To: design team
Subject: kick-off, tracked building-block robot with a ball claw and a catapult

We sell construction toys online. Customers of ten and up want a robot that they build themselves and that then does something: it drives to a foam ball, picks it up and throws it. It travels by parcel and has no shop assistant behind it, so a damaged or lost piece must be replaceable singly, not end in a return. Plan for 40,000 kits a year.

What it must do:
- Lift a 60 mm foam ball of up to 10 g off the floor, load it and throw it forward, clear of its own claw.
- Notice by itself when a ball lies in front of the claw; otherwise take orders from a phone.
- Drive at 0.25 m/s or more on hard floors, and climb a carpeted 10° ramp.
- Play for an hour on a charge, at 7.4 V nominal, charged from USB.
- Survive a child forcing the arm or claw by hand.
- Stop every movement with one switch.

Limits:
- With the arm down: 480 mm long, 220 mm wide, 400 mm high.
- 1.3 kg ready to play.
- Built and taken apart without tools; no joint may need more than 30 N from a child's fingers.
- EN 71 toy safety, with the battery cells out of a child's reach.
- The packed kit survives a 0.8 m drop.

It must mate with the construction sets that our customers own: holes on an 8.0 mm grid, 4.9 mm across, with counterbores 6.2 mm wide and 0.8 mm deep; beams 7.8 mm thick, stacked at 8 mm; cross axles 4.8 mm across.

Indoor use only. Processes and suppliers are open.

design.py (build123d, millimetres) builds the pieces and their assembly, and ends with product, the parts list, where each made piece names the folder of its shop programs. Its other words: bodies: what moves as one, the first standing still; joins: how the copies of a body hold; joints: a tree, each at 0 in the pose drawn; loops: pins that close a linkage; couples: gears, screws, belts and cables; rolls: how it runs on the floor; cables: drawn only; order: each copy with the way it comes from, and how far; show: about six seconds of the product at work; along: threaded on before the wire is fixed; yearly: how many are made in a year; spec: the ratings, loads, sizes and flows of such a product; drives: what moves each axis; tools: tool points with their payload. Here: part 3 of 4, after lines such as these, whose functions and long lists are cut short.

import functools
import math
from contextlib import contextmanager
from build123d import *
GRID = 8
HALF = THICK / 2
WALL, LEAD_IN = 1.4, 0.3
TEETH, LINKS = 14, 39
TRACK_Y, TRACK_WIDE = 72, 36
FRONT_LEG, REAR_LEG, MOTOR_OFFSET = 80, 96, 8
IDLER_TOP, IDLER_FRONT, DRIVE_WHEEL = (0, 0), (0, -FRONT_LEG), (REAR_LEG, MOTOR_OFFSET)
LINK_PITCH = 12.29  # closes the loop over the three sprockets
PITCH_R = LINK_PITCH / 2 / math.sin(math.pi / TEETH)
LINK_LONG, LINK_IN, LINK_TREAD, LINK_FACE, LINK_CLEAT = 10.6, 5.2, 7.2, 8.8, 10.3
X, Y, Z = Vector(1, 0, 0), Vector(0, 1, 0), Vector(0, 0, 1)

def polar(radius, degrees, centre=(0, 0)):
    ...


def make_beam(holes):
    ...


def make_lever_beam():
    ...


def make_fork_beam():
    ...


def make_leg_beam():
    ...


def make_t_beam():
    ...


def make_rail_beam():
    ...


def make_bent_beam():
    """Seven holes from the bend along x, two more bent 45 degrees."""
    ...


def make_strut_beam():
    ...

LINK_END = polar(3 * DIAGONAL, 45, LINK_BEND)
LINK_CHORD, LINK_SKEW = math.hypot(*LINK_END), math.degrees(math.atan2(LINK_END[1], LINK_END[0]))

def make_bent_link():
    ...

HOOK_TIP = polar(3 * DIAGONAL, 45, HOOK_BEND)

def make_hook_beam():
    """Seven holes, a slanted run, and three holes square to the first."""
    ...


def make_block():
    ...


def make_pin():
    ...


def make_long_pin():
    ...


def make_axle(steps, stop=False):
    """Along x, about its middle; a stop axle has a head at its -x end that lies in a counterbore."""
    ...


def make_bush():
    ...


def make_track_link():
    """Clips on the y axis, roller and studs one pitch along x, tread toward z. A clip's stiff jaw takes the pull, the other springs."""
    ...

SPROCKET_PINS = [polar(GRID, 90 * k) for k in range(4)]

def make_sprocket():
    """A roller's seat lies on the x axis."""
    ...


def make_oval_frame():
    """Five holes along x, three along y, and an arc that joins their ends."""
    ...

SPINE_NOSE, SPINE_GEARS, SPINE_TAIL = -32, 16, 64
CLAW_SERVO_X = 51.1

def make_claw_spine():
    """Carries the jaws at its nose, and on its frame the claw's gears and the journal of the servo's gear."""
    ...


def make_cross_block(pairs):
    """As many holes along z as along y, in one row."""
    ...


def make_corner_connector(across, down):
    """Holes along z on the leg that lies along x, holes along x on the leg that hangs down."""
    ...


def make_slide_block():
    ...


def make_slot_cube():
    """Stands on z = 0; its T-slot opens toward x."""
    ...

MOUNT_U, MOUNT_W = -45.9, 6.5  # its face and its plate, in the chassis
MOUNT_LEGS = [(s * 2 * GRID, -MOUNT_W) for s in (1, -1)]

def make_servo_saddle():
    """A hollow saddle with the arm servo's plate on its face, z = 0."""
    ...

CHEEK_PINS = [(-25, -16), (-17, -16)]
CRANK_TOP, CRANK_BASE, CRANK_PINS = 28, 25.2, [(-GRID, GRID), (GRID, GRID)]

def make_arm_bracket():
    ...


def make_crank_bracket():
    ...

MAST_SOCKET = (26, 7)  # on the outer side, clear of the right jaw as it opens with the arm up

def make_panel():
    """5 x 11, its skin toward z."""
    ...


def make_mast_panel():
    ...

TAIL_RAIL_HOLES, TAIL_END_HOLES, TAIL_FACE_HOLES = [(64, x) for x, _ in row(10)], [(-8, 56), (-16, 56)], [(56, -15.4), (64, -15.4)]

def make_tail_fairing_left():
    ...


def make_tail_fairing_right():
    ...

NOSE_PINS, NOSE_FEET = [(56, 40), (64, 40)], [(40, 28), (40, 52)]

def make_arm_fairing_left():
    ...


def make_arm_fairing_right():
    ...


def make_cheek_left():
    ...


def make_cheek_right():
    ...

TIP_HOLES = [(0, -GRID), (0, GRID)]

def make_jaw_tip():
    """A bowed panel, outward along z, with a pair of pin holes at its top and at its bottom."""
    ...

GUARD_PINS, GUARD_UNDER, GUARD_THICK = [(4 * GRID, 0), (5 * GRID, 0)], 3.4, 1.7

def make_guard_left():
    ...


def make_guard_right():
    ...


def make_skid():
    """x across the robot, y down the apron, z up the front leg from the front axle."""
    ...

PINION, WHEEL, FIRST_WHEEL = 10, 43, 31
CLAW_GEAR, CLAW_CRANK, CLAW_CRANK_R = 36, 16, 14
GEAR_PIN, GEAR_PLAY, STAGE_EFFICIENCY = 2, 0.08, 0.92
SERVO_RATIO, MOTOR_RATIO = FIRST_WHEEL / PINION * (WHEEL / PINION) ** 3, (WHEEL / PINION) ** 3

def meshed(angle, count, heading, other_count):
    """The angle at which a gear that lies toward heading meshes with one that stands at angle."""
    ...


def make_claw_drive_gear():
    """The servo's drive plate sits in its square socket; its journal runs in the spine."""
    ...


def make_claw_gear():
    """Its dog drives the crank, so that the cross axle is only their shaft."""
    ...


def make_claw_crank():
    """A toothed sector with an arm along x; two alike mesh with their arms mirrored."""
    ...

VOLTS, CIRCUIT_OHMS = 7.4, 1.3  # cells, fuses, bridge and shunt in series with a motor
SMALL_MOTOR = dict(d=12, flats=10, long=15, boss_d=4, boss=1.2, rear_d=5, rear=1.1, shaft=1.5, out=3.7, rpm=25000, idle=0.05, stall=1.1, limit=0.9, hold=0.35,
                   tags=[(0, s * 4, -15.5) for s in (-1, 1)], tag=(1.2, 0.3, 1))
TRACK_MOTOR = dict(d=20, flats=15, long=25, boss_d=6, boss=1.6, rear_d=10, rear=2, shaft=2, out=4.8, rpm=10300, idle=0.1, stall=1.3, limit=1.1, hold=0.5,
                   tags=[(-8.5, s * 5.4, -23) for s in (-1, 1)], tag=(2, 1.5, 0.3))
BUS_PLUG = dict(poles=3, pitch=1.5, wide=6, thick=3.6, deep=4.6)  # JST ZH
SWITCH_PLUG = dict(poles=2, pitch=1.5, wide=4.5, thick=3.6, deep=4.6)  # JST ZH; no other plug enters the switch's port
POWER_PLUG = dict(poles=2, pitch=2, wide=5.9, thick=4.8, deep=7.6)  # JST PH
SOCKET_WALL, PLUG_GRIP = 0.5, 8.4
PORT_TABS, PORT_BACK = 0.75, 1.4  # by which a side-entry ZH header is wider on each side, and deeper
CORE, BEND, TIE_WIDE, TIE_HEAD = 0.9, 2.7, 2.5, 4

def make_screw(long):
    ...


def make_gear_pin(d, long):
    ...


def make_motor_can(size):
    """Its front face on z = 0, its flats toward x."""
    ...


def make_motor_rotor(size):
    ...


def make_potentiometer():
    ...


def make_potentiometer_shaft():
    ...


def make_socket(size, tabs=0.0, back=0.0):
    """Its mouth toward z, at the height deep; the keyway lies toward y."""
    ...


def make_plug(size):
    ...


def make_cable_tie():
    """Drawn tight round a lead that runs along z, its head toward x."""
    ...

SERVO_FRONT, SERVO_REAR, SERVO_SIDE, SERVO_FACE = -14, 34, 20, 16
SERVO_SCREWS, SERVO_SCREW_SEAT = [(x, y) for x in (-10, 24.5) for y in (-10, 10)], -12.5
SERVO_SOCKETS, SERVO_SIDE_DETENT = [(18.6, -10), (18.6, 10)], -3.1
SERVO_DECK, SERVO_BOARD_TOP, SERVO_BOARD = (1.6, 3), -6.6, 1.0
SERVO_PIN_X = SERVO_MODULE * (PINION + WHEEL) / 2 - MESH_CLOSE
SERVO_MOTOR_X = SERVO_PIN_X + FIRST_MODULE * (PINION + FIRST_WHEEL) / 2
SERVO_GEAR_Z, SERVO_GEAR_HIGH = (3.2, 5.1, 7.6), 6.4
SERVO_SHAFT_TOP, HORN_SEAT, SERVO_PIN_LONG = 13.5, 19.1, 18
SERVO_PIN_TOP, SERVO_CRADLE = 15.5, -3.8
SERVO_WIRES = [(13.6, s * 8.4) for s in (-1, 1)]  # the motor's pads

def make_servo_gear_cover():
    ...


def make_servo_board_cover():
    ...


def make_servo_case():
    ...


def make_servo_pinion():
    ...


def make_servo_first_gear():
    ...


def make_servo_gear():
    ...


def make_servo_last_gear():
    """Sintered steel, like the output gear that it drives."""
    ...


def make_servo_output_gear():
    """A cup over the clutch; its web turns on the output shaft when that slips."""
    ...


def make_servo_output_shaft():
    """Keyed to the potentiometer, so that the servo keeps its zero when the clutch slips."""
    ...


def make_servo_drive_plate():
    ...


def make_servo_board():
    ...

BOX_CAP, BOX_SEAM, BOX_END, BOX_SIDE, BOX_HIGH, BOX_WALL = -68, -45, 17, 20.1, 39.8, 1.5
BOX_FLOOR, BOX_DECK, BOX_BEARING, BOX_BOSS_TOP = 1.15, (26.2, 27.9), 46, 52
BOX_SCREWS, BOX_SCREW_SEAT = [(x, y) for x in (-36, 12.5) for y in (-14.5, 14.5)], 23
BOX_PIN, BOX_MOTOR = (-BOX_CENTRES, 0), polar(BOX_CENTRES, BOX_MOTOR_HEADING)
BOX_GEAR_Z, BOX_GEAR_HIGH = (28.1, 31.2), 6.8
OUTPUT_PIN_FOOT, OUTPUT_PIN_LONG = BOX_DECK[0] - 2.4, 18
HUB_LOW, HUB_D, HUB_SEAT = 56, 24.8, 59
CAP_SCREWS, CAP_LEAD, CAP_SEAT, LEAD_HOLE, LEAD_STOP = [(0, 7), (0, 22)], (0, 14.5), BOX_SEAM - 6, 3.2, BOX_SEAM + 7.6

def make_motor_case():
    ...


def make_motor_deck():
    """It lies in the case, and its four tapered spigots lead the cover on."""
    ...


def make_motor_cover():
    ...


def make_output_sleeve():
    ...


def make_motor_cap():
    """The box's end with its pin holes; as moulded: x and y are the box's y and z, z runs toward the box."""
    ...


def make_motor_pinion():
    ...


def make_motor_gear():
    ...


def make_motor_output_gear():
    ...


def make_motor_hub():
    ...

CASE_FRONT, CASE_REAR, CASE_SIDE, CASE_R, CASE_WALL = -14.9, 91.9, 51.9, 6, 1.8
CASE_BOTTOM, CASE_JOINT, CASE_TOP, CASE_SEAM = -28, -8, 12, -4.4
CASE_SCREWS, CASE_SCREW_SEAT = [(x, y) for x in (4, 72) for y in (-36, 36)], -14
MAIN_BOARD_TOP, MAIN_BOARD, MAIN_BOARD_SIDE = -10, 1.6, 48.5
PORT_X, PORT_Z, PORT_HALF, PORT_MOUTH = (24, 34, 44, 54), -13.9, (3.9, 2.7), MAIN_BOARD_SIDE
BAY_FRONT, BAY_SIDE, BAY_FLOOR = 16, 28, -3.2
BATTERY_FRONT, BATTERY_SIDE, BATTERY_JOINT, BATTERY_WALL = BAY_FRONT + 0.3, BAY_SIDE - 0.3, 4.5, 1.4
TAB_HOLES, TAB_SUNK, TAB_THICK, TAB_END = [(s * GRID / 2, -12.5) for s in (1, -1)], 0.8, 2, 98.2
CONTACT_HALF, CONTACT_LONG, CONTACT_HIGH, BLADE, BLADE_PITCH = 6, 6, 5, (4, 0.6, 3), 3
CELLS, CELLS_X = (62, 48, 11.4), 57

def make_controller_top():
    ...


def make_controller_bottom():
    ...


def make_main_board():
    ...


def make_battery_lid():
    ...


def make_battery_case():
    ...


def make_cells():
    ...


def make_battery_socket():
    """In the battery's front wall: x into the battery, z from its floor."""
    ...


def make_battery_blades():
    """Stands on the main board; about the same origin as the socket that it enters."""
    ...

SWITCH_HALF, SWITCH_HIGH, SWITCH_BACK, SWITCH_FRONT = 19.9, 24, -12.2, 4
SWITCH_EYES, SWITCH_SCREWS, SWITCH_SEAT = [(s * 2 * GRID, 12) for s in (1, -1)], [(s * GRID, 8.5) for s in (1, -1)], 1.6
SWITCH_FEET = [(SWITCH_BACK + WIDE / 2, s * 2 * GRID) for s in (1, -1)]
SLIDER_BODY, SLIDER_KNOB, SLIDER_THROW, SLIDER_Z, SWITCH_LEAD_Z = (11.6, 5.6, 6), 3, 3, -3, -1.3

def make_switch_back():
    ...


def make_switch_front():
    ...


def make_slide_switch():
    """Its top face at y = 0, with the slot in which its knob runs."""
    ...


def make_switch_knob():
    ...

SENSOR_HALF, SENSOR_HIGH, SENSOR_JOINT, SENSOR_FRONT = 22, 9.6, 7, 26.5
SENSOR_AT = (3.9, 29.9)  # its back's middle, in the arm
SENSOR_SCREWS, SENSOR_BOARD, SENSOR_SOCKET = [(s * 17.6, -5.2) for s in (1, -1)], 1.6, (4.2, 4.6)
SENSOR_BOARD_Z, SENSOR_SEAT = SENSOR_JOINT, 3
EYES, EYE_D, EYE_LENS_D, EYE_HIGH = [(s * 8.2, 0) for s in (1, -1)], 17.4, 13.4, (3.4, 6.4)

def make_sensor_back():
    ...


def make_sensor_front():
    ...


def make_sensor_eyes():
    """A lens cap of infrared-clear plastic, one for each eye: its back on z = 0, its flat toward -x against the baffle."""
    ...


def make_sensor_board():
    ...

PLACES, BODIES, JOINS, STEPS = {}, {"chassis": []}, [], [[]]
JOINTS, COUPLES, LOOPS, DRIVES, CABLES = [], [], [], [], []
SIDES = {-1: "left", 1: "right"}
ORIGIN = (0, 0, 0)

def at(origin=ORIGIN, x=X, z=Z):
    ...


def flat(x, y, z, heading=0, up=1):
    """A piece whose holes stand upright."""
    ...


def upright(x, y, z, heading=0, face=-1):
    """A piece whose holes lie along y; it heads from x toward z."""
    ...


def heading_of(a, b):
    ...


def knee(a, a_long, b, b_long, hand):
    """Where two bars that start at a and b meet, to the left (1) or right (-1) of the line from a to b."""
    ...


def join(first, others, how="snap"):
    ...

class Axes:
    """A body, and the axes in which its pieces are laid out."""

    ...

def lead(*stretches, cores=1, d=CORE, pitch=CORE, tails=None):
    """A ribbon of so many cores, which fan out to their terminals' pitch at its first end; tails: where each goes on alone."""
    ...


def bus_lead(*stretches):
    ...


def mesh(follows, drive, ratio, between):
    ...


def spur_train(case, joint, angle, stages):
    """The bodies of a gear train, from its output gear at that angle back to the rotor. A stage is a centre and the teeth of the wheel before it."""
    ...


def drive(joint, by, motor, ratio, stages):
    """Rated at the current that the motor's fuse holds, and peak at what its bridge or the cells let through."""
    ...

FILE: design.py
def couple_train(bodies, gears, stages, hand=1):
    for k, (_, wheel) in enumerate(stages):
        mesh(bodies[k + 1].body, bodies[k].body, -wheel / PINION * (hand if k == 0 else 1), [gears[k + 1], gears[k]])


# ---------------------------------------------------------------- the modules, which come ready built
SERVO_STAGES = [((SERVO_PIN_X, 0), WHEEL), ((0, 0), WHEEL), ((SERVO_PIN_X, 0), WHEEL), ((SERVO_MOTOR_X, 0), FIRST_WHEEL)]
MOTOR_STAGES = [(BOX_PIN, WHEEL), ((0, 0), WHEEL), (BOX_MOTOR, WHEEL)]


def build_servo(servo, joint, angle, come=None, travel=26):
    """Returns the copies that other pieces hold on to. The joint turns about the servo's z."""
    bodies = output, third, second, first, rotor = spur_train(servo, joint, angle, SERVO_STAGES)
    rest = SERVO_BOARD_TOP - SERVO_BOARD
    with servo.group(f"{joint} servo", come, travel):
        case = servo.put("Servo case")
        can = servo.put("Servo motor", Pos(SERVO_MOTOR_X, 0, SERVO_DECK[0]), -Z, [case], "press")
        shaft = rotor.put("Servo motor rotor", Pos(0, 0, SERVO_DECK[0]), with_last=True)
        gears = [rotor.put("Servo pinion", Pos(0, 0, SERVO_GEAR_Z[0]), Z, [shaft], "press")]
        servo.put("Servo gear pin", Pos(SERVO_PIN_X, 0, SERVO_PIN_TOP - SERVO_PIN_LONG), Z, [case], "press")
        with servo.group(f"{joint} servo board", -Z, 26):
            pcb = servo.put("Servo board", Pos(0, 0, rest))
            servo.put("Potentiometer", Pos(0, 0, SERVO_BOARD_TOP), Z, [pcb], "solder")
            wiper = output.put("Potentiometer shaft", Pos(0, 0, SERVO_BOARD_TOP), with_last=True)
            sockets = [servo.put("Bus socket", flat(x, y, rest, 90, -1), -Z, [pcb], "solder") for x, y in SERVO_SOCKETS]
        for body, name, z in zip((first, second, third), ("Servo first gear", "Servo gear", "Servo last gear"), SERVO_GEAR_Z):
            gears.append(body.put(name, Pos(0, 0, z), Z))
        output.put("Servo output shaft", come=Z, on=[wiper], how="press")
        gears.append(output.put("Servo output gear", come=Z))
        servo.put("Servo gear cover", come=Z)
        servo.put("Servo board cover", come=-Z)
        servo.screws(25, -Z, [(x, y, SERVO_SCREW_SEAT) for x, y in SERVO_SCREWS])
        horn = output.put("Servo drive plate", come=Z)
        output.screws(5, Z, [(0, 0, HORN_SEAT)])
    couple_train(bodies, gears[::-1], SERVO_STAGES)
    drive(joint, [can, shaft], SMALL_MOTOR, SERVO_RATIO, SERVO_STAGES)
    for (x, y), (_, tag, z) in zip(SERVO_WIRES, SMALL_MOTOR["tags"]):
        end = SERVO_DECK[0] + z - 0.2
        lead(servo.along((SERVO_MOTOR_X - 0.6, tag, end), (SERVO_MOTOR_X - 5, tag * 1.3, end + 0.1), (x + 0.6, y * 0.88, -11.5), ((x, y, rest), Z)), d=0.6)
    return case, horn, sockets


def plug_servo(servo, sockets, which):
    """A plug in one of a servo's sockets; returns the spot where its lead leaves."""
    x, y = SERVO_SOCKETS[which]
    servo.put("Bus plug", flat(x, y, SERVO_BOARD_TOP - SERVO_BOARD, 90, -1), -Z, [sockets[which]], "press", travel=9)
    return x, y, SERVO_BOARD_TOP - SERVO_BOARD - BUS_PLUG["deep"] - PLUG_GRIP


def build_motor_box(box, joint, angle, come=None):
    """Returns its cap and its hub. The joint turns about the robot's y."""
    bodies = output, second, first, rotor = spur_train(box, joint, angle, MOTOR_STAGES)
    low = BOX_DECK[0]
    with box.group(f"{joint} motor", come):
        deck = box.put("Motor deck")
        can = box.put("Track motor", flat(*BOX_MOTOR, low, 90), -Z, [deck], "press")
        shaft = rotor.put("Track motor rotor", Pos(0, 0, low), with_last=True)
        gears = [rotor.put("Motor pinion", Pos(0, 0, BOX_GEAR_Z[0]), Z, [shaft], "press")]
        box.put("Output pin", Pos(0, 0, OUTPUT_PIN_FOOT), Z, [deck], "press")
        box.put("Motor gear pin", Pos(*BOX_PIN, low + 0.9), Z, [deck], "press")
        gears += [body.put("Motor gear", Pos(0, 0, z), Z, travel=22) for body, z in zip((first, second), BOX_GEAR_Z)]
        gears.append(output.put("Motor output gear", come=Z))
        cover = box.put("Motor cover", come=Z, travel=32)
        box.put("Output sleeve", come=Z, on=[cover], how="press")
        box.tie(at((LEAD_STOP + 0.1, *CAP_LEAD), Z, X))
        box.put("Motor case", come=-Z, travel=32)
        box.screws(12, -Z, [(x, y, BOX_SCREW_SEAT) for x, y in BOX_SCREWS])
        cap = box.put("Motor cap", at((BOX_CAP, 0, 0), Y, X), -X)
        box.screws(12, -X, [(CAP_SEAT, y, z) for y, z in CAP_SCREWS])
        hub = output.put("Motor hub", come=Z)
        output.screws(10, Z, [(0, 0, HUB_SEAT)])
    couple_train(bodies, gears[::-1], MOTOR_STAGES, hand=-round(box.way(Z)[1]))
    drive(joint, [can, shaft], TRACK_MOTOR, MOTOR_RATIO, MOTOR_STAGES)
    return cap, hub, output


PORTS = {-1: ("Power", "Bus", "Bus", "Bus"), 1: ("Power", "Bus", "Switch", "Bus")}
PLUGS = {"Power": POWER_PLUG, "Bus": BUS_PLUG, "Switch": SWITCH_PLUG}
PORT_SOCKETS = {"Power": "Power socket", "Bus": "Bus port", "Switch": "Switch port"}


def port_place(s, which):
    size = PLUGS[PORTS[s][which]]
    return at((PORT_X[which], s * (PORT_MOUTH - size["deep"]), MAIN_BOARD_TOP - MAIN_BOARD - size["thick"] / 2), X * s, Y * s)


def plug_end(s, which):
    return PORT_X[which], s * (PORT_MOUTH + PLUG_GRIP), port_place(s, which).position.Z


def build_controller(tail):
    with tail.group("controller"):
        top = tail.put("Controller top")
        with tail.group("main board", -Z):
            pcb = tail.put("Main board", Pos(0, 0, MAIN_BOARD_TOP - MAIN_BOARD))
            tail.put("Battery blades", Pos(BATTERY_FRONT, 0, BAY_FLOOR + BATTERY_WALL), Z, [pcb], "solder")
            sockets = {s: [tail.put(PORT_SOCKETS[kind], port_place(s, k), -Z, [pcb], "solder") for k, kind in enumerate(PORTS[s])] for s in SIDES}
        bottom = tail.put("Controller bottom", come=-Z)
        tail.screws(12, -Z, [(x, y, CASE_SCREW_SEAT) for x, y in CASE_SCREWS])
    return top, bottom, sockets


def build_battery(tail, bottom):
    floor = BAY_FLOOR + BATTERY_WALL
    with tail.group("battery", X, 80):
        case = tail.put("Battery case")
        tail.put("Battery socket", Pos(BATTERY_FRONT, 0, floor), Z, [case], "glue")
        tail.put("Cells", Pos(CELLS_X, 0, floor), Z, [case], "glue")
        tail.put("Battery lid", come=Z, on=[case], how="weld")
        for pin_copy in tail.pins([case], -X, [(CASE_REAR - TAB_SUNK + GRID / 2 + 0.1, y, z) for y, z in TAB_HOLES]):
            join(pin_copy, [bottom])
    for y in (-BLADE_PITCH, 0, BLADE_PITCH):  # plus, thermistor and minus
        lead(tail.along(((CELLS_X - CELLS[0] / 2, y, floor + 3), -X), ((BATTERY_FRONT + CONTACT_LONG, y, floor + 3), -X)), d=1.2)


def build_switch(box, come, pins):
    with box.group("switch", come):
        back = box.put("Switch back", on=pins)
        body = box.put("Slide switch", Pos(0, SWITCH_HIGH - WALL, SLIDER_Z), Z)
        knob = box.inner(body="power").put("Switch knob", Pos(SLIDER_THROW / 2, SWITCH_HIGH - WALL, SLIDER_Z), with_last=True)
        box.tie(at((0, WALL + 0.1, SWITCH_LEAD_Z), -Z, Y))
        box.put("Switch front", come=Z)
        box.screws(8, Z, [(x, y, SWITCH_SEAT) for x, y in SWITCH_SCREWS])
    box.hinge("power", (SLIDER_THROW / 2, SWITCH_HIGH - WALL, SLIDER_Z), X, type="slide", range=[-SLIDER_THROW, 0], holds_by=[knob, body])


def build_sensor(sensor):
    with sensor.group("sensor"):
        front = sensor.put("Sensor front")
        for x, y in EYES:
            sensor.put("Sensor eyes", flat(x, y, SENSOR_FRONT, 0 if x > 0 else 180), Z, [front], "glue")
        with sensor.group("sensor board", -Z):
            pcb = sensor.put("Sensor board", Pos(0, 0, SENSOR_BOARD_Z))
            socket = sensor.put("Bus socket", flat(*SENSOR_SOCKET, SENSOR_BOARD_Z, up=-1), -Z, [pcb], "solder")
        back = sensor.put("Sensor back", come=-Z)
        sensor.screws(12, -Z, [(x, y, SENSOR_SEAT) for x, y in SENSOR_SCREWS])
        sensor.put("Bus plug", flat(*SENSOR_SOCKET, SENSOR_BOARD_Z, up=-1), -Z, [socket], "press")
    return back


SAG_R = 205  # the upper run hangs in by its own slack; pulled straight, it passes 4.9 under the tail's struts
SAG = knee(IDLER_TOP, SAG_R + PITCH_R + 0.01, DRIVE_WHEEL, SAG_R + PITCH_R + 0.01, 1)
TRACK_START, LEAN = 1.7, 42.35
TRACK_WAY = [(IDLER_FRONT, PITCH_R), (DRIVE_WHEEL, PITCH_R), (SAG, -SAG_R), (IDLER_TOP, PITCH_R)]


def track_point(run):
    """The point so far along the line of the track's hinges."""
    circles = TRACK_WAY * 3
    heads = [heading_of(a, b) + math.degrees(math.asin((ra - rb) / math.dist(a, b))) for (a, ra), (b, rb) in zip(circles, circles[1:])]
    for (a, ra), (b, rb), head, next_head in zip(circles, circles[1:], heads, heads[1:]):
        straight, turn = math.sqrt(math.dist(a, b) ** 2 - (ra - rb) ** 2), (next_head - head + 180) % 360 - 180
        if run < straight:
            return polar(run, head, polar(ra, head - 90, a))
        run -= straight
        if run < math.radians(turn) * rb:
            return polar(rb, head - 90 + math.degrees(run / rb), b)
        run -= math.radians(turn) * rb


def track_hinges():
    run, hinges = TRACK_START, [track_point(TRACK_START)]
    while len(hinges) < LINKS:
        for _ in range(5):
            run += LINK_PITCH - math.dist(track_point(run), hinges[-1])
        hinges.append(track_point(run))
    return hinges


HINGES = track_hinges()


def link_place(k, y):
    (u, w), (next_u, next_w) = HINGES[k], HINGES[(k + 1) % LINKS]
    return at((u, y, w), (next_u - u, 0, next_w - w), (next_w - w, 0, u - next_u))


def sprocket_angle(centre, near):
    """The angle, close to near, at which a sprocket's seats lie under the track's rollers."""
    seated = [hinge for hinge in HINGES if abs(math.dist(hinge, centre) - PITCH_R) < 1e-6]
    step = 360 / TEETH
    return near + (heading_of(centre, seated[len(seated) // 2]) - near + step / 2) % step - step / 2


CLEAT_TIP = LINK_LONG / 2 - 0.18
HEIGHT = -min((Rot(0, LEAN, 0) * link_place(k, 0) * Pos(s * CLEAT_TIP, 0, LINK_CLEAT)).position.Z for k in range(LINKS) for s in (1, -1))
ARM_TILT, CRANK_LEAN, JAW_OPEN = 5.1, 15.2, 68
ARM_DOWN, ARM_UP, CLAW_SHUT, COCKED, THROWN = -8, 176, 39, 25.6, -12
BALL_X = -95  # where the shut jaws squeeze a foam ball 60 across; with the arm up it hangs over the cocked lever's prongs, which fall toward the fork
ARM_AXIS, ARM_SERVO = (70, 92), (MOUNT_U - SERVO_REAR - 0.1, MOUNT_W)  # in the arm, and in the chassis
STRUT_U, TOWER_U, TAIL_W = 16, 32, 88
CRANK_AXIS, ROCKER_PIVOT, LEVER_FOOT = (-65, -8), (-19, 16), (16, 48)

chassis = Axes("chassis", Pos(0, 0, HEIGHT) * Rot(0, LEAN, 0))  # x down the motors' leg, z up the front leg
tail = chassis.inner(Pos(STRUT_U, 0, TAIL_W) * Rot(0, -45, 0))
arm = chassis.inner(Pos(ARM_SERVO[0], 0, ARM_SERVO[1]) * Rot(0, -LEAN - ARM_TILT, 0) * Pos(-ARM_AXIS[0], 0, -ARM_AXIS[1]), "arm")
crank = tail.inner(Pos(CRANK_AXIS[0], 0, CRANK_AXIS[1]) * Rot(0, -CRANK_LEAN, 0), "catapult")


# ---------------------------------------------------------------- chassis
def motor_box_axes(s):
    return chassis.inner(upright(REAR_LEG, s * (GRID / 2 + 0.1), MOTOR_OFFSET, face=s))


def build_spine():
    """The motor boxes, the panel across their ends, and the arm servo's saddle."""
    caps, wheels, rim = {}, {}, [MOTOR_OFFSET + w for w in (-2 * GRID, 2 * GRID)]
    for s, side in SIDES.items():
        chassis.hinge(f"{side} track", (REAR_LEG, s * TRACK_Y, MOTOR_OFFSET), -Y)
        caps[s], *wheels[s] = build_motor_box(motor_box_axes(s), f"{side} track", -s * sprocket_angle(DRIVE_WHEEL, 0), Y if s > 0 else None)
        if s < 0:
            ties = chassis.pins([caps[s]], Y, [(TOWER_U + GRID, -GRID, w) for w in rim], "Long pin")
            chassis.put("White beam 5", upright(TOWER_U + GRID, 0, rim[0], 90), Y, ties)
    join(caps[1], ties)
    pins = [p for s in SIDES for p in chassis.pins([caps[s]], -X, [(TOWER_U, s * y, 0) for y in (16, 24)])]
    panel = chassis.put("Panel", flat(GRID, 0, 0, 90), -X, pins)
    pins = chassis.pins([panel], -X, [(-GRID, y, 0) for y, _ in MOUNT_LEGS])
    mount = chassis.put("Servo saddle", at((MOUNT_U, 0, MOUNT_W), -Y, -X), -X, pins, travel=44)
    return caps, wheels, panel, mount


def build_legs(panel, mount):
    """The front legs with the skid between them; returns the beams that grip the top axles."""
    legs, skid = {}, None
    for s, side in SIDES.items():
        pins = chassis.pins([panel, mount], Y * s, [(u, s * 48, 0) for u in (8, 24)], "Long pin", long_end_first=True)
        with chassis.group(f"{side} leg", Y * s):
            legs[s] = chassis.put("Leg beam", upright(0, s * 56, 0, -90), on=pins)
            ties = chassis.pins([legs[s]], -Y * s, [(0, s * 56, -v) for v in (32, 56)])
            shin = chassis.put("White beam 7", upright(0, s * 48, -32, -90), -Y * s, ties)
            peg = chassis.pins([shin], -Y * s, [(0, s * 48, GRID - FRONT_LEG)])
        skid = skid or chassis.put("Skid", at((0, 0, -FRONT_LEG), -Y, Z), Y)
        join(skid, peg)
    return legs, skid


def build_tower(s, cap):
    """Returns the block and the spacer that carry a strut of the tail."""
    pins = chassis.pins([cap], Y * s, [(TOWER_U, s * 40, w) for w in (-8, 24)])
    with chassis.group(f"{SIDES[s]} tower", Y * s):
        post = chassis.put("Blue beam 9", upright(TOWER_U, s * 48, -8, 90), on=pins)
        pins = chassis.pins([post], -Y * s, [(TOWER_U, s * 48, w) for w in (40, 56)])
        block = chassis.put("Grey block", upright(TOWER_U - GRID, s * 40, 48), -Y * s, pins)
    peg = chassis.pins([block], Y * s, [(STRUT_U, s * 40, 40)], "Long pin", long_end_first=True)
    return block, chassis.put("Blue beam 3", upright(STRUT_U, s * 48, 40, 90), Y * s, peg)

def build_running_gear(s, leg, skid, hub, wheel):
    side, out, y = SIDES[s], Y * s, s * TRACK_Y
    across = lambda layer, w: at((0, s * layer, w), -out, Z)
    pins = wheel.pins([hub], Z, [(*spot, HUB_LOW + HALF) for spot in SPROCKET_PINS])
    driver = wheel.put("Sprocket", Pos(0, 0, HUB_LOW + HALF + GRID), Z, pins)
    axle = chassis.put("Axle 8", across(68, -FRONT_LEG), out, [skid], "press")
    for layer in (56, 64):
        chassis.put("Bush", across(layer, -FRONT_LEG), out, [axle], "press", travel=50)
    front = chassis.inner(body=f"{side} front idler").put("Sprocket", upright(0, y, -FRONT_LEG, sprocket_angle(IDLER_FRONT, 0)), out, travel=34)
    with chassis.group(f"{side} outer beam", out, 50):
        bar = chassis.put("White beam 11", upright(0, s * 80, 0, -90))
        stub = chassis.put("Stop axle 6", across(60, 0), out, [leg], "press", travel=50)
        top = chassis.inner(body=f"{side} top idler").put("Sprocket", upright(0, y, 0, sprocket_angle(IDLER_TOP, 33)), -out, travel=42)
        chassis.put("Bush", across(64, 0), -out, [stub], "press", travel=34)
    peg = chassis.pins([bar], out, [(0, s * 80, -16)])
    with chassis.group(f"{side} track guard", out):
        panel = chassis.put("Panel", upright(0, s * 88, -48, 90, s), on=peg)
        pins = chassis.pins([panel], Z, [(u, s * 88, -GRID) for u in (-16, 16)])
        chassis.put("Blue beam 5", flat(-16, s * 88, 0), Z, pins)
    chassis.put("Bush", across(96, -FRONT_LEG), out, [axle], "press")
    links = []
    for k in range(LINKS):
        links.append(chassis.inner(link_place(k, y)).put("Track link", come=Z, on=links[-1:] + links[:1] * (k == LINKS - 1), travel=14))
    for name, idler, centre in (("front", front, IDLER_FRONT), ("top", top, IDLER_TOP)):
        chassis.hinge(f"{side} {name} idler", (centre[0], y, centre[1]), -Y)
        near = lambda link, wheel_centre: math.dist(HINGES[links.index(link)], wheel_centre) < PITCH_R + 2 * LINK_PITCH
        riding = [link for link in links if near(link, centre) or name == "front" and near(link, DRIVE_WHEEL)]
        COUPLES.extend({"follows": f"{side} {name} idler", "drive": f"{side} track", "between": [idler, driver], "belt": link} for link in riding)
    return driver, links


# ---------------------------------------------------------------- arm and claw
CLAW_SERVO_Z, CLAW_GEARS = 24, (SPINE_GEARS, GRID)
JAW_PIVOT, JAW_LINK = (SPINE_NOSE, GRID), 2 * GRID
JAW_PIN = polar(JAW_LINK, 180 - JAW_OPEN, JAW_PIVOT)
CRANK_PIN = knee(CLAW_GEARS, CLAW_CRANK_R, JAW_PIN, LINK_CHORD, -1)
CLAW_ANGLE = heading_of(CLAW_GEARS, CRANK_PIN)
CLAW_SERVO_ANGLE = meshed(CLAW_ANGLE, CLAW_GEAR, heading_of(CLAW_GEARS, (CLAW_SERVO_X, 0)), CLAW_GEAR) % 90


def build_jaw(s, t_beam, crank_axes):
    """Built from the bottom up round the T-beam and its link; returns the link's axle."""
    side, up = SIDES[s], Z * s
    jaw = arm.inner(flat(JAW_PIVOT[0], s * JAW_PIVOT[1], GRID, s * (180 - JAW_OPEN), s), f"{side} jaw")
    link = arm.inner(flat(JAW_PIN[0], s * JAW_PIN[1], GRID, s * (heading_of(JAW_PIN, CRANK_PIN) + LINK_SKEW), -s), f"{side} link")
    tip = (JAW_LINK + HOOK_TIP[0], HOOK_TIP[1] + GRID)

    def half(way):
        """A blue beam, a hook beam and a guard, on the side way of the jaw's middle."""
        hook = jaw.put("White hook beam", Pos(JAW_LINK, 0, way * 16))
        with jaw.group(f"{side} guard {'up' if way * s > 0 else 'down'}", Z * way):
            plate = jaw.put("Guard left" if way > 0 else "Guard right", flat(0, 0, way * 24, up=way))
            pins = jaw.pins([plate, hook], -Z * way, [(x, 0, way * 24) for x, _ in GUARD_PINS], "Long pin")
        return jaw.put("Blue beam 9", Pos(0, 0, way * 8), -Z * way, pins), hook

    with jaw.group(f"{side} lower jaw", -up):
        blue, hook = half(-s)
        pivot, eye, *ties = jaw.pins([blue], up, [(x, 0, -s * GRID) for x in (0, JAW_LINK, 48, 64)], "Long pin")
        jaw.put("Red beam 3", Pos(48, 0, 0), up, ties)
        pins = jaw.pins([hook], up, [(tip[0], tip[1] + y, -s * 16) for _, y in TIP_HOLES])
        panel = jaw.put("Jaw tip", at((*tip, 0), Y, X), up, pins)
        pins = jaw.pins([panel], up, [(tip[0], tip[1] + y, s * 8) for _, y in TIP_HOLES])
    with arm.group(f"{side} link", Z):
        link.put("Bent link", on=[eye])
        peg = crank_axes.put("Stop axle 2", at((CLAW_CRANK_R, 0, 12), Z, X), -Z)
    with jaw.group(f"{side} upper jaw", up):
        blue, hook = half(s)
    join(blue, [pivot, eye, *ties])
    join(hook, pins)
    join(pivot, [t_beam])
    arm.hinge(jaw.body, (JAW_PIVOT[0], s * JAW_PIVOT[1], GRID), Z)
    jaw.hinge(link.body, (JAW_LINK, 0, 0), up)
    LOOPS.append({"between": [link.body, crank_axes.body], "at": link.point((*LINK_END, 0)), "axis": arm.way(Z)})
    return peg


def build_claw(pins):
    """The spine with its jaws and their cranks; returns the driven gear, the cranks and the right one's axle."""
    cranks = {s: arm.inner(flat(CLAW_GEARS[0], s * CLAW_GEARS[1], 0, s * CLAW_ANGLE), f"{side} crank") for s, side in SIDES.items()}
    with arm.group("claw", -Z, 50):
        spine = arm.put("Claw spine", Pos(0, 0, -GRID), on=pins)
        pins = arm.pins([spine], Z, [(SPINE_NOSE + x, 0, -GRID) for x in (8, 16)], "Long pin")
        arm.put("Red beam 2", Pos(SPINE_NOSE + GRID, 0, 0), Z, pins)
        t_beam = arm.put("T beam", Pos(SPINE_NOSE, 0, GRID), Z, pins)
        axle = cranks[1].put("Stop axle 6", at((0, 0, 12), Z, X), -Z, travel=50)
        gear = cranks[1].put("Claw gear", come=Z, on=[axle], how="press", travel=42)
        sectors = {}
        for s in SIDES:
            sectors[s] = cranks[s].put("Claw crank", Pos(0, 0, 16), Z, [build_jaw(s, t_beam, cranks[s])], "press", travel=26)
            arm.hinge(cranks[s].body, (CLAW_GEARS[0], s * CLAW_GEARS[1], 0), Z)
        join(sectors[1], [axle], "press")
    mesh("left crank", "right crank", -1, [sectors[-1], sectors[1]])
    return gear, cranks, sectors, axle


def build_arm(bracket):
    claw_servo = arm.inner(flat(CLAW_SERVO_X, 0, CLAW_SERVO_Z, up=-1))
    top, blocks, fairing_pins, feet = arm.put("Slide block", flat(48, 0, 48, 90), on=[bracket]), {}, {}, []
    for s, side in SIDES.items():
        out = Y * s
        corner = arm.put("Corner connector 2x3", flat(64, s * 32, 56, -s * 90), Z, arm.pins([top], Z, [(64, s * 16, 48)]))
        with arm.group(f"{side} arm side", -out):
            blocks[s] = arm.put("Slide block", upright(48, s * 24, CLAW_SERVO_Z, face=-s))
            fairing_pins[s] = arm.pins([blocks[s], corner], out, [(64, s * 24, 40)], "Long pin")
            arm.pins([blocks[s], corner], out, [(64, s * 24, 32)])
    with arm.group("claw drive", X, 50):
        case, horn, sockets = build_servo(claw_servo, "claw", -CLAW_SERVO_ANGLE)
        claw_plugs = [plug_servo(claw_servo, sockets, k) for k in (0, 1)]
    join(case, blocks.values())
    driver = arm.inner(body="claw").put("Claw drive gear", flat(CLAW_SERVO_X, 0, 0, CLAW_SERVO_ANGLE), -Z, [horn], "press")
    claw_servo.hinge("claw", ORIGIN, Z, range=[0, CLAW_SHUT])
    pins = arm.pins([top], -Z, [(32, s * 16, 48) for s in SIDES])
    sensor = arm.inner(at((SENSOR_AT[0], 0, SENSOR_AT[1]), -Y, -X))
    with arm.group("nose", -Z):
        back, ties = build_sensor(sensor), []
        for s, peg in zip(SIDES, pins):
            ties += arm.pins([back], Z, [(16, s * 16, 32)], "Long pin", long_end_first=True)
            arm.put("Red beam 4", flat(8, s * 16, 40), Z, [peg, ties[-1], *arm.pins([back], Z, [(8, s * 16, 32)])])
        arm.put("Grey beam 5", flat(SPINE_GEARS, -16, 24, 90), -Z, ties)
    for s in SIDES:
        out, side_pins = Y * s, lambda *holes, name="Pin": arm.pins([blocks[s]], Y * s, [(x, s * 24, z) for x, z in holes], name)
        corner = arm.put("Corner connector 1x2", flat(64, s * 32, 0, -s * 90, -1), out, side_pins((64, 8), (64, 16)))
        feet += arm.pins([corner], -Z, [(SPINE_TAIL, s * 24, 0)])
        frame = arm.put("Oval frame", upright(32, s * 32, 24, 180, 1), out, side_pins((32, 32)))
        arm.put("Red axle 2", at((32, s * 28, 40), Y, Z), out, [frame], "press")
        fairing_pins[s] += side_pins((56, 40), name="Long pin")
        arm.put("Red beam 3", upright(40, s * 32, 40), out, fairing_pins[s][1:] + side_pins((40, 40)))
    gear, cranks, sectors, axle = build_claw(feet)
    mesh("right crank", "claw", 1, [gear, driver])
    cranks[1].put("Bush", at((0, 0, 32), Z, X), Z, [axle], "press")
    cranks[-1].put("Stop axle 2", at((0, 0, 20), -Z, X), Z, [sectors[-1]], "press")
    for s, side in SIDES.items():
        arm.put("Rail beam", upright(0, s * 32, 0), Y * s, arm.pins([blocks[s]], Y * s, [(32, s * 24, z) for z in (8, 16)]))
        with arm.group(f"{side} arm fairing", Y * s):
            fairing = arm.put(f"Arm fairing {side}", upright(0, 0, 0, 90 + s * 90, s), on=fairing_pins[s])
            pins = arm.pins([fairing], -Z, [(x, s * y, 24) for y, x in NOSE_FEET])
            arm.put("Bent beam", flat(20, s * 40, 16, up=-s), -Z, pins)
    return claw_servo, claw_plugs, sensor


def build_shoulder(mount):
    """The arm with its servo; it slides onto the saddle from the right."""
    servo = chassis.inner(upright(ARM_SERVO[0], 0, ARM_SERVO[1], face=1))
    pivot = arm.inner(upright(ARM_AXIS[0], 0, ARM_AXIS[1]))
    chassis.hinge("arm", (ARM_SERVO[0], 0, ARM_SERVO[1]), Y, range=[ARM_DOWN, ARM_UP], after={"catapult": COCKED})
    with chassis.group("arm", Y, 30):
        case, horn, sockets = build_servo(servo, "arm", -LEAN - ARM_TILT)
        bracket = pivot.put("Arm bracket", come=-Y, on=[horn], travel=30)
        plug = plug_servo(servo, sockets, 1)
        pivot.put("Axle 2", at((0, 0, 16), Z, X), Z, [bracket], "press")
        for s, side in SIDES.items():
            pins = pivot.pins([bracket], -Z * s, [(x, y, -s * 20) for x, y in CHEEK_PINS])
            arm.put(f"Cheek {side}", upright(ARM_AXIS[0], s * 28, ARM_AXIS[1], 90 + s * 90, s), Y * s, pins)
        with arm.group("forearm", Y, 24):
            claw_servo, claw_plugs, sensor = build_arm(bracket)
    join(case, [mount])
    return servo, plug, claw_servo, claw_plugs, sensor


# ---------------------------------------------------------------- tail and catapult
DECK_X, DECK_Y, DECK_Z, MAST_LONG = 40, 48, 32, 13 * GRID


def build_tail(towers):
    strut_pins = {s: chassis.pins(towers[s], Y * s, [(STRUT_U, s * 48, w) for w in (48, 56)], "Long pin", long_end_first=True) for s in SIDES}
    struts = {-1: tail.put("Strut beam", upright(0, -56, 0, 225), -Y, strut_pins[-1])}
    pins = tail.pins([struts[-1]], Y, [(x, -56, 0) for x in (0, 16)])
    with tail.group("controller with catapult", Y, 10):
        top, bottom, sockets = build_controller(tail)
        catapult = build_catapult(top)
    join(top, pins)
    tail.put("Strut beam", upright(0, 56, 0, 225), Y, strut_pins[1] + tail.pins([top], Y, [(x, 48, 0) for x in (0, 16)]))
    for s, which in ((-1, 0), (-1, 1), (-1, 2), (1, 0), (1, 1), (1, 2)):
        tail.put(f"{PORTS[s][which]} plug", port_place(s, which), Y * s, [sockets[s][which]], "press")
    hooks, deck_pins = {}, {}
    for s, side in SIDES.items():
        pins = tail.pins([top], Y * s, [(80, s * 48, z) for z in (0, 8)])
        with tail.group(f"{side} tail fairing", Y * s):
            block = tail.put("Red cross block 4", upright(80, s * 56, 8, -90), on=pins)
            fairing = tail.put(f"Tail fairing {side}", upright(0, 0, 0, 90 + s * 90, s), -X, tail.pins([block], -X, [(80, s * 56, z) for z, _ in TAIL_END_HOLES]))
        deck_pins[s] = tail.pins([fairing], Z, [(x, s * 64, 16) for x in (8, 72)], "Long pin")
        short = tail.pins([fairing], Z, [(x, s * 64, 16) for x in (16, 24)])
        tail.put("Red beam 3", flat(0, s * 64, 24), Z, [deck_pins[s][0], short[0]])
        hooks[s] = tail.put("Red hook beam", flat(24, s * 64, 24, up=-s), Z, [deck_pins[s][1], short[1]])
    with tail.group("rear bar", -Z):
        bar = tail.put("Red beam 7", flat(96, -24, 16, 90))
        outer, inner = ([tail.pins([bar], Z, [(96, s * y, 16)], "Long pin")[0] for s in SIDES] for y in (24, 16))
    tail.put("Red beam 5", flat(96, -16, 24, 90), Z, inner)
    for s, peg in zip(SIDES, outer):
        join(peg, [hooks[s]])
        tail.put("Red beam 3", flat(96, s * 24, 32, s * 90), Z, [peg, *tail.pins([hooks[s]], Z, [(96, s * 40, 24)])])
    switch = tail.inner(at((96 + SWITCH_FEET[0][0], 0, 28.1), -Y, -X))
    build_switch(switch, Z, inner)
    for s, side in SIDES.items():
        with tail.group(f"{side} deck", Z):
            panel = tail.put("Mast panel" if s > 0 else "Panel", Pos(DECK_X, s * DECK_Y, DECK_Z), on=deck_pins[s])
            for way in (-1, 1):
                pins = tail.pins([panel], X * way, [(DECK_X + way * 40, s * DECK_Y + y, DECK_Z) for y in (-16, 16)])
                tail.put("Blue beam 5", at((DECK_X + way * 48, s * DECK_Y - 16, DECK_Z), Y, X), X * way, pins)
            tail.put("Grey beam 3", flat(8, s * 32, 24, s * 90), -Z, tail.pins([panel], -Z, [(8, s * y, DECK_Z) for y in (32, 48)]))
    tail.put("Mast", at((DECK_X + MAST_SOCKET[0], DECK_Y + MAST_SOCKET[1], DECK_Z + (MAST_LONG - GRID) / 2), Z, X), Z, [panel], "press")
    build_battery(tail, bottom)
    return switch, catapult


def build_catapult(top):
    """A four-bar: the servo's bracket carries the lever's foot, and two rockers tie the lever to a post."""
    x, z = ROCKER_PIVOT
    bar = tail.put("Blue beam 13", at((x, -48, 0), Y, X), -X, tail.pins([top], -X, [(x + GRID, s * y, 0) for s in SIDES for y in (32, 40)]))
    peg = tail.pins([top], -X, [(x + GRID, 0, 8)], "Long pin")
    post = tail.put("Grey cross block 2", at((x, 0, 8), Z, X), -X, peg)
    block = tail.put("Slide block", at((x - GRID, 0, CRANK_AXIS[1]), Y, -X), -X, peg + tail.pins([bar], -X, [(x, s * 16, 0) for s in SIDES]))
    servo, pivot = tail.inner(upright(CRANK_AXIS[0], 0, CRANK_AXIS[1])), crank.inner(upright(0, 0, 0))
    servo.hinge("catapult", ORIGIN, Z, range=[THROWN, COCKED])
    with tail.group("catapult drive", -Y, 26):
        case, horn, sockets = build_servo(servo, "catapult", CRANK_LEAN)
        plug = plug_servo(servo, sockets, 0)
        bracket = pivot.put("Crank bracket", come=Y, on=[horn], travel=30)
        pivot.put("Axle 2", at((0, 0, -16), Z, X), -Z, [bracket], "press")
    join(case, [block])
    for s in SIDES:
        front, rear = ((x, s * 20, z) for x, z in CRANK_PINS)
        peg = crank.pins([bracket], Y * s, [front], "Grey long pin")
        block = crank.put("White block", upright(0, s * 28, 0), Y * s, peg + crank.pins([bracket], Y * s, [rear]))
        crank.put("Oval frame", upright(-GRID, s * 36, 0), Y * s, peg + crank.pins([block], Y * s, [(0, s * 28, 0)]))
    cube = crank.put("Slot cube", Pos(0, 0, CRANK_TOP + 0.1), -X, [bracket], travel=24)
    pins = crank.pins([cube], Z, [(0, y, 40) for y in (-8, 0, 8)], "Long pin")
    for name, y, peg in zip(("Red cross block 4", "Red beam 2", "Red cross block 4"), (-8, 0, 8), pins):
        crank.put(name, Pos(-GRID, y, LEVER_FOOT[1]), Z, [peg])
    crank.put("Red beam 3", flat(0, -8, 56, 90), Z, pins)

    foot = polar(math.hypot(*LEVER_FOOT), CRANK_LEAN + heading_of((0, 0), LEVER_FOOT), CRANK_AXIS)
    eye = knee(foot, 2 * GRID, ROCKER_PIVOT, LINK_CHORD, 1)
    lever = tail.inner(upright(foot[0], 0, foot[1], heading_of(foot, eye)), "lever")
    rocker = tail.inner(upright(x, 0, z, heading_of(ROCKER_PIVOT, eye) - LINK_SKEW), "rocker")
    peg = rocker.pins([post], Z, [ORIGIN], "Grey long pin", long_end_first=True)
    for way in (1, -1):
        rocker.put("Bent link", Pos(0, 0, way * GRID), Z * way, peg)
    with lever.group("lever", X):
        beam_copy = lever.put("Lever beam")
        pins = lever.pins([beam_copy], Z, [(x, 0, 0) for x in (104, 112)], "Long pin", long_end_first=True)
        for way in (1, -1):
            prong = lever.put("Blue beam 5", Pos(104, 0, way * GRID), Z * way, pins)
            lever.put("Fork beam", flat(152, 0, way * 16, 180, -1), Z * way, lever.pins([prong], Z * way, [(x, 0, way * GRID) for x in (128, 136)]))
    for x in (0, 2 * GRID):
        axle = lever.put("Axle 5", at((x, 0, 0), Z, X), Z, [beam_copy], "press", travel=34)
        for way in (1, -1):
            lever.put("Bush", at((x, 0, way * 16), Z, X), Z * way, [axle], "press")
    crank.hinge("lever", (LEVER_FOOT[0], 0, LEVER_FOOT[1]), Y)
    tail.hinge("rocker", (ROCKER_PIVOT[0], 0, ROCKER_PIVOT[1]), Y)
    LOOPS.append({"between": ["rocker", "lever"], "at": lever.point((2 * GRID, 0, 0)), "axis": [0, 1, 0]})
    return servo, plug


caps, wheels, cross_panel, saddle = build_spine()
arm_servo, arm_plug, claw_servo, claw_plugs, sensor = build_shoulder(saddle)
legs, skid = build_legs(cross_panel, saddle)
towers = {s: build_tower(s, caps[s]) for s in SIDES}
tracks = {s: build_running_gear(s, legs[s], skid, *wheels[s]) for s in SIDES}
switch, (catapult_servo, catapult_plug) = build_tail(towers)


# ---------------------------------------------------------------- leads
def from_port(s, which):
    """Out of a port, down inside the fairing and in close under the controller."""
    x, y, z = plug_end(s, which)
    return tail.along(((x, y, z), Y * s), ((x, y + s * BEND, z - BEND), -Z), (x, s * 56.4, -21.5), ((x, s * 52.8, -26.4), -Z), ((x - 1, s * 49.6, CASE_BOTTOM - 1), -Y * s))


def into(module, plug):
    return module.along((plug, Z))


def out_of(module, plug):
    return module.along((plug, -Z))


for s in SIDES:
    box = motor_box_axes(s)
    tags = [(BOX_MOTOR[0] - y, BOX_MOTOR[1] + x - 1, BOX_DECK[0] + z) for x, y, z in TRACK_MOTOR["tags"]]
    lead(from_port(s, 0), chassis.along((44, s * 30, 66), (28, s * 22, 42), (17, s * 19, 18)), box.along(((BOX_CAP - 1, *CAP_LEAD), X), ((LEAD_STOP + TIE_HEAD, *CAP_LEAD), X)),
         cores=POWER_PLUG["poles"], pitch=POWER_PLUG["pitch"], tails=[box.along((x - 7, y - 4, z + 4), ((x, y, z), Y)) for x, y, z in tags])
bus_lead(from_port(1, 1), tail.along((0, 36, -30), (-34, 26, -31), (-45, 24.5, -23.5)), into(catapult_servo, catapult_plug))
bus_lead(from_port(-1, 1), chassis.along((42, -28, 66), (20, -24, 32), (-14, -25, 10), (-25, -25, -7), (-42, -24, -9.5), (-56.5, -24, -5.5)), into(arm_servo, arm_plug))
slack_loop = chassis.along((-12, -29, -18), (-2, -14, -29), (-1, 14, -30), (-7, 30, -25), (-17, 22, -21), (-22, 2, -19))  # pays out as the arm rises
bus_lead(from_port(-1, 2), chassis.along((48, -32, 70), (22, -30, 32), (-14, -30, 10), (-22, -31, -6)), slack_loop,
         arm.along((87, -10, 44), (75, -10, 48.5)), into(claw_servo, claw_plugs[1]))
bus_lead(out_of(claw_servo, claw_plugs[0]), arm.along((74, 9, 48.5), (78, 3, 44), (66, 0, 42), (37, 0, 42), (24, -4, 36)),
         into(sensor, (*SENSOR_SOCKET, SENSOR_BOARD_Z - BUS_PLUG["deep"] - PLUG_GRIP)))
lead(switch.along(((-1.5, 15, SLIDER_Z), -Y), ((0, WALL + TIE_HEAD, SWITCH_LEAD_Z), -Y), ((0, 0, SWITCH_LEAD_Z), -Y)),
     tail.along((87, 5, 19), (78, 22, 15), (52, 46, 15), (45, 57, 8), (44, 61.5, -8), (plug_end(1, 2), -Y)), cores=SWITCH_PLUG["poles"], pitch=3)


def copies(name, piece):
    return [place * piece for place in PLACES[name]]


if __name__ == "__main__":
    assembly = Compound(children=[
        *copies("White beam 5", make_beam(5)),  # White beam 5
        *copies("White beam 7", make_beam(7)),  # White beam 7
        *copies("White beam 11", make_beam(11)),  # White beam 11
        *copies("Blue beam 3", make_beam(3)),  # Blue beam 3
        *copies("Blue beam 5", make_beam(5)),  # Blue beam 5
        *copies("Blue beam 9", make_beam(9)),  # Blue beam 9
        *copies("Blue beam 13", make_beam(13)),  # Blue beam 13
        *copies("Red beam 2", make_beam(2)),  # Red beam 2
        *copies("Red beam 3", make_beam(3)),  # Red beam 3
        *copies("Red beam 4", make_beam(4)),  # Red beam 4
        *copies("Red beam 5", make_beam(5)),  # Red beam 5
        *copies("Red beam 7", make_beam(7)),  # Red beam 7
        *copies("Grey beam 3", make_beam(3)),  # Grey beam 3
        *copies("Grey beam 5", make_beam(5)),  # Grey beam 5
        *copies("Lever beam", make_lever_beam()),  # Lever beam
        *copies("Fork beam", make_fork_beam()),  # Fork beam
        *copies("Leg beam", make_leg_beam()),  # Leg beam
        *copies("T beam", make_t_beam()),  # T beam
        *copies("Rail beam", make_rail_beam()),  # Rail beam
        *copies("Bent beam", make_bent_beam()),  # Bent beam
        *copies("Strut beam", make_strut_beam()),  # Strut beam
        *copies("Bent link", make_bent_link()),  # Bent link
        *copies("White hook beam", make_hook_beam()),  # White hook beam
        *copies("Red hook beam", make_hook_beam()),  # Red hook beam
        *copies("White block", make_block()),  # White block
        *copies("Grey block", make_block()),  # Grey block
        *copies("Oval frame", make_oval_frame()),  # Oval frame
        *copies("Claw spine", make_claw_spine()),  # Claw spine
        *copies("Red cross block 4", make_cross_block(2)),  # Red cross block 4
        *copies("Grey cross block 2", make_cross_block(1)),  # Grey cross block 2
        *copies("Corner connector 2x3", make_corner_connector(2, 3)),  # Corner connector 2x3
        *copies("Corner connector 1x2", make_corner_connector(1, 2)),  # Corner connector 1x2
        *copies("Slide block", make_slide_block()),  # Slide block
        *copies("Slot cube", make_slot_cube()),  # Slot cube
        *copies("Servo saddle", make_servo_saddle()),  # Servo saddle
        *copies("Arm bracket", make_arm_bracket()),  # Arm bracket
        *copies("Crank bracket", make_crank_bracket()),  # Crank bracket
        *copies("Panel", make_panel()),  # Panel
        *copies("Mast panel", make_mast_panel()),  # Mast panel
        *copies("Tail fairing left", make_tail_fairing_left()),  # Tail fairing left
        *copies("Tail fairing right", make_tail_fairing_right()),  # Tail fairing right
        *copies("Arm fairing left", make_arm_fairing_left()),  # Arm fairing left
        *copies("Arm fairing right", make_arm_fairing_right()),  # Arm fairing right
        *copies("Cheek left", make_cheek_left()),  # Cheek left
        *copies("Cheek right", make_cheek_right()),  # Cheek right
        *copies("Jaw tip", make_jaw_tip()),  # Jaw tip
        *copies("Guard left", make_guard_left()),  # Guard left
        *copies("Guard right", make_guard_right()),  # Guard right
        *copies("Skid", make_skid()),  # Skid
        *copies("Sprocket", make_sprocket()),  # Sprocket
        *copies("Servo case", make_servo_case()),  # Servo case
        *copies("Servo gear cover", make_servo_gear_cover()),  # Servo gear cover
        *copies("Servo board cover", make_servo_board_cover()),  # Servo board cover
        *copies("Motor case", make_motor_case()),  # Motor case
        *copies("Motor cover", make_motor_cover()),  # Motor cover
        *copies("Motor deck", make_motor_deck()),  # Motor deck
        *copies("Motor cap", make_motor_cap()),  # Motor cap
        *copies("Motor hub", make_motor_hub()),  # Motor hub
        *copies("Controller top", make_controller_top()),  # Controller top
        *copies("Controller bottom", make_controller_bottom()),  # Controller bottom
        *copies("Battery case", make_battery_case()),  # Battery case
        *copies("Battery lid", make_battery_lid()),  # Battery lid
        *copies("Switch back", make_switch_back()),  # Switch back
        *copies("Switch front", make_switch_front()),  # Switch front
        *copies("Sensor back", make_sensor_back()),  # Sensor back
        *copies("Sensor front", make_sensor_front()),  # Sensor front
        *copies("Sensor eyes", make_sensor_eyes()),  # Sensor eyes
        *copies("Bush", make_bush()),  # Bush
        *copies("Pin", make_pin()),  # Pin
        *copies("Long pin", make_long_pin()),  # Long pin
        *copies("Grey long pin", make_long_pin()),  # Grey long pin
        *copies("Axle 2", make_axle(2)),  # Axle 2
        *copies("Red axle 2", make_axle(2)),  # Red axle 2
        *copies("Axle 5", make_axle(5)),  # Axle 5
        *copies("Axle 8", make_axle(8)),  # Axle 8
        *copies("Mast", make_axle(13)),  # Mast
        *copies("Stop axle 2", make_axle(2, stop=True)),  # Stop axle 2
        *copies("Stop axle 6", make_axle(6, stop=True)),  # Stop axle 6
        *copies("Track link", make_track_link()),  # Track link
        *copies("Claw gear", make_claw_gear()),  # Claw gear
        *copies("Claw drive gear", make_claw_drive_gear()),  # Claw drive gear
        *copies("Claw crank", make_claw_crank()),  # Claw crank
        *copies("Servo pinion", make_servo_pinion()),  # Servo pinion
        *copies("Servo first gear", make_servo_first_gear()),  # Servo first gear
        *copies("Servo gear", make_servo_gear()),  # Servo gear
        *copies("Servo last gear", make_servo_last_gear()),  # Servo last gear
        *copies("Servo output gear", make_servo_output_gear()),  # Servo output gear
        *copies("Servo output shaft", make_servo_output_shaft()),  # Servo output shaft
        *copies("Servo drive plate", make_servo_drive_plate()),  # Servo drive plate
        *copies("Motor pinion", make_motor_pinion()),  # Motor pinion
        *copies("Motor gear", make_motor_gear()),  # Motor gear
        *copies("Motor output gear", make_motor_output_gear()),  # Motor output gear
        *copies("Main board", make_main_board()),  # Main board
        *copies("Servo board", make_servo_board()),  # Servo board
        *copies("Sensor board", make_sensor_board()),  # Sensor board
        *copies("Screw 5", make_screw(5)),  # Screw 5
        *copies("Screw 8", make_screw(8)),  # Screw 8
        *copies("Screw 10", make_screw(10)),  # Screw 10
        *copies("Screw 12", make_screw(12)),  # Screw 12
        *copies("Screw 25", make_screw(25)),  # Screw 25
        *copies("Servo gear pin", make_gear_pin(GEAR_PIN, SERVO_PIN_LONG)),  # Servo gear pin
        *copies("Output sleeve", make_output_sleeve()),  # Output sleeve
        *copies("Output pin", make_gear_pin(GEAR_PIN, OUTPUT_PIN_LONG)),  # Output pin
        *copies("Motor gear pin", make_gear_pin(2, 14)),  # Motor gear pin
        *copies("Servo motor", make_motor_can(SMALL_MOTOR)),  # Servo motor
        *copies("Servo motor rotor", make_motor_rotor(SMALL_MOTOR)),  # Servo motor rotor
        *copies("Track motor", make_motor_can(TRACK_MOTOR)),  # Track motor
        *copies("Track motor rotor", make_motor_rotor(TRACK_MOTOR)),  # Track motor rotor
        *copies("Potentiometer", make_potentiometer()),  # Potentiometer
        *copies("Potentiometer shaft", make_potentiometer_shaft()),  # Potentiometer shaft
        *copies("Bus socket", make_socket(BUS_PLUG)),  # Bus socket
        *copies("Bus port", make_socket(BUS_PLUG, PORT_TABS, PORT_BACK)),  # Bus port
        *copies("Switch port", make_socket(SWITCH_PLUG, PORT_TABS, PORT_BACK)),  # Switch port
        *copies("Switch plug", make_plug(SWITCH_PLUG)),  # Switch plug
        *copies("Bus plug", make_plug(BUS_PLUG)),  # Bus plug
        *copies("Power socket", make_socket(POWER_PLUG)),  # Power socket
        *copies("Power plug", make_plug(POWER_PLUG)),  # Power plug
        *copies("Battery blades", make_battery_blades()),  # Battery blades
        *copies("Battery socket", make_battery_socket()),  # Battery socket
        *copies("Cells", make_cells()),  # Cells
        *copies("Slide switch", make_slide_switch()),  # Slide switch
        *copies("Switch knob", make_switch_knob()),  # Switch knob
        *copies("Cable tie", make_cable_tie()),  # Cable tie
    ])

WHITE, PALE, GREY, DARK, BLACK = "#f4f4f4 plastic", "#c4c5c7 plastic", "#a2a4a7 plastic", "#606264 plastic", "#1e1e1f plastic"
BLUE, RED, YELLOW, POM = "#1546c8 plastic", "#d81e24 plastic", "#ecd01c plastic", "acetal (POM)"
NYLON = "PA6-GF30"  # the slower gears, but for a servo's last pair: their teeth see 65 MPa at most, as a clutch slips at 0.9 N m
SERVO_MOTOR, DRIVE_MOTOR = (f"brushed DC motor {size}, {VOLTS} V {motor['rpm']} rpm, {motor['stall']} A stalled, knurled shaft"
                            for size, motor in (("N20", SMALL_MOTOR), ("130", TRACK_MOTOR)))
SWITCH = "slide switch SPDT 0.3 A 30 V"
POTENTIOMETER = "servo potentiometer 5 kilohm, without stops, 330 degrees of track"


def made(folder, finish, material="ABS"):
    return {"folder": folder, "material": material, "finish": finish}


def bought(name, finish, material, grams):
    return {"bought": name, "finish": finish, "material": material, "grams": grams}


product = {
    "name": "Tracked building-block robot with claw and catapult",
    "yearly": 40000,
    "pieces": {
        "White beam 5": made("beam_5", WHITE),
        "White beam 7": made("beam_7", WHITE),
        "White beam 11": made("beam_11", WHITE),
        "Blue beam 3": made("beam_3", BLUE),
        "Blue beam 5": made("beam_5", BLUE),
        "Blue beam 9": made("beam_9", BLUE),
        "Blue beam 13": made("beam_13", BLUE),
        "Red beam 2": made("beam_2", RED),
        "Red beam 3": made("beam_3", RED),
        "Red beam 4": made("beam_4", RED),
        "Red beam 5": made("beam_5", RED),
        "Red beam 7": made("beam_7", RED),
        "Grey beam 3": made("beam_3", GREY),
        "Grey beam 5": made("beam_5", GREY),
        "Lever beam": made("lever_beam", WHITE),
        "Fork beam": made("fork_beam", RED),
        "Leg beam": made("leg_beam", WHITE),
        "T beam": made("t_beam", GREY),
        "Rail beam": made("rail_beam", WHITE),
        "Bent beam": made("bent_beam", WHITE),
        "Strut beam": made("strut_beam", WHITE),
        "Bent link": made("bent_link", RED),
        "White hook beam": made("hook_beam", WHITE),
        "Red hook beam": made("hook_beam", RED),
        "White block": made("block", WHITE),
        "Grey block": made("block", PALE),
        "Oval frame": made("oval_frame", BLUE),
        "Claw spine": made("claw_spine", BLUE),
        "Red cross block 4": made("cross_block_4", RED),
        "Grey cross block 2": made("cross_block_2", PALE),
        "Corner connector 2x3": made("corner_connector_2x3", WHITE),
        "Corner connector 1x2": made("corner_connector_1x2", WHITE),
        "Slide block": made("slide_block", WHITE),
        "Slot cube": made("slot_cube", PALE),
        "Servo saddle": made("servo_saddle", PALE),
        "Arm bracket": made("arm_bracket", WHITE),
        "Crank bracket": made("crank_bracket", WHITE),
        "Panel": made("panel", WHITE),
        "Mast panel": made("mast_panel", WHITE),
        "Tail fairing left": made("tail_fairing_left", WHITE),
        "Tail fairing right": made("tail_fairing_right", WHITE),
        "Arm fairing left": made("arm_fairing_left", WHITE),
        "Arm fairing right": made("arm_fairing_right", WHITE),
        "Cheek left": made("cheek_left", WHITE),
        "Cheek right": made("cheek_right", WHITE),
        "Jaw tip": made("jaw_tip", WHITE),
        "Guard left": made("guard_left", WHITE),
        "Guard right": made("guard_right", WHITE),
        "Skid": made("skid", DARK),
        "Sprocket": made("sprocket", PALE),
        "Servo case": made("servo_case", BLACK),
        "Servo gear cover": made("servo_gear_cover", BLACK),
        "Servo board cover": made("servo_board_cover", BLACK),
        "Motor case": made("motor_case", DARK),
        "Motor cover": made("motor_cover", DARK),
        "Motor deck": made("motor_deck", DARK),
        "Motor cap": made("motor_cap", GREY),
        "Motor hub": made("motor_hub", PALE),
        "Controller top": made("controller_top", GREY),
        "Controller bottom": made("controller_bottom", GREY),
        "Battery case": made("battery_case", GREY),
        "Battery lid": made("battery_lid", GREY),
        "Switch back": made("switch_back", GREY),
        "Switch front": made("switch_front", GREY),
        "Sensor back": made("sensor_back", WHITE),
        "Sensor front": made("sensor_front", WHITE),
        "Sensor eyes": made("sensor_eyes", GREY, "PC"),
        "Bush": made("bush", RED, POM),
        "Pin": made("pin", PALE, POM),
        "Long pin": made("long_pin", YELLOW, POM),
        "Grey long pin": made("long_pin", PALE, POM),
        "Axle 2": made("axle_2", BLACK, POM),
        "Red axle 2": made("axle_2", RED, POM),
        "Axle 5": made("axle_5", BLACK, POM),
        "Axle 8": made("axle_8", BLACK, POM),
        "Mast": made("mast", BLACK, POM),
        "Stop axle 2": made("stop_axle_2", BLACK, POM),
        "Stop axle 6": made("stop_axle_6", BLACK, POM),
        "Track link": made("track_link", BLACK, POM),
        "Claw gear": made("claw_gear", GREY, POM),
        "Claw drive gear": made("claw_drive_gear", GREY, POM),
        "Claw crank": made("claw_crank", DARK, POM),
        "Servo pinion": made("servo_pinion", WHITE, POM),
        "Servo first gear": made("servo_first_gear", WHITE, POM),
        "Servo gear": made("servo_gear", BLACK, NYLON),
        "Servo last gear": made("servo_last_gear", "steel", "steel"),
        "Servo output gear": made("servo_output_gear", "steel", "steel"),
        "Servo output shaft": made("servo_output_shaft", BLACK, POM),
        "Servo drive plate": made("servo_drive_plate", BLACK, POM),
        "Motor pinion": made("motor_pinion", WHITE, POM),
        "Motor gear": made("motor_gear", BLACK, NYLON),
        "Motor output gear": made("motor_output_gear", BLACK, NYLON),
        "Main board": made("main_board", "green plastic", "FR4"),
        "Servo board": made("servo_board", "green plastic", "FR4"),
        "Sensor board": made("sensor_board", "green plastic", "FR4"),
        "Screw 5": {"bought": "TAPPING 2x5"},
        "Screw 8": {"bought": "TAPPING 2x8"},
        "Screw 10": {"bought": "TAPPING 2x10"},
        "Screw 12": {"bought": "TAPPING 2x12"},
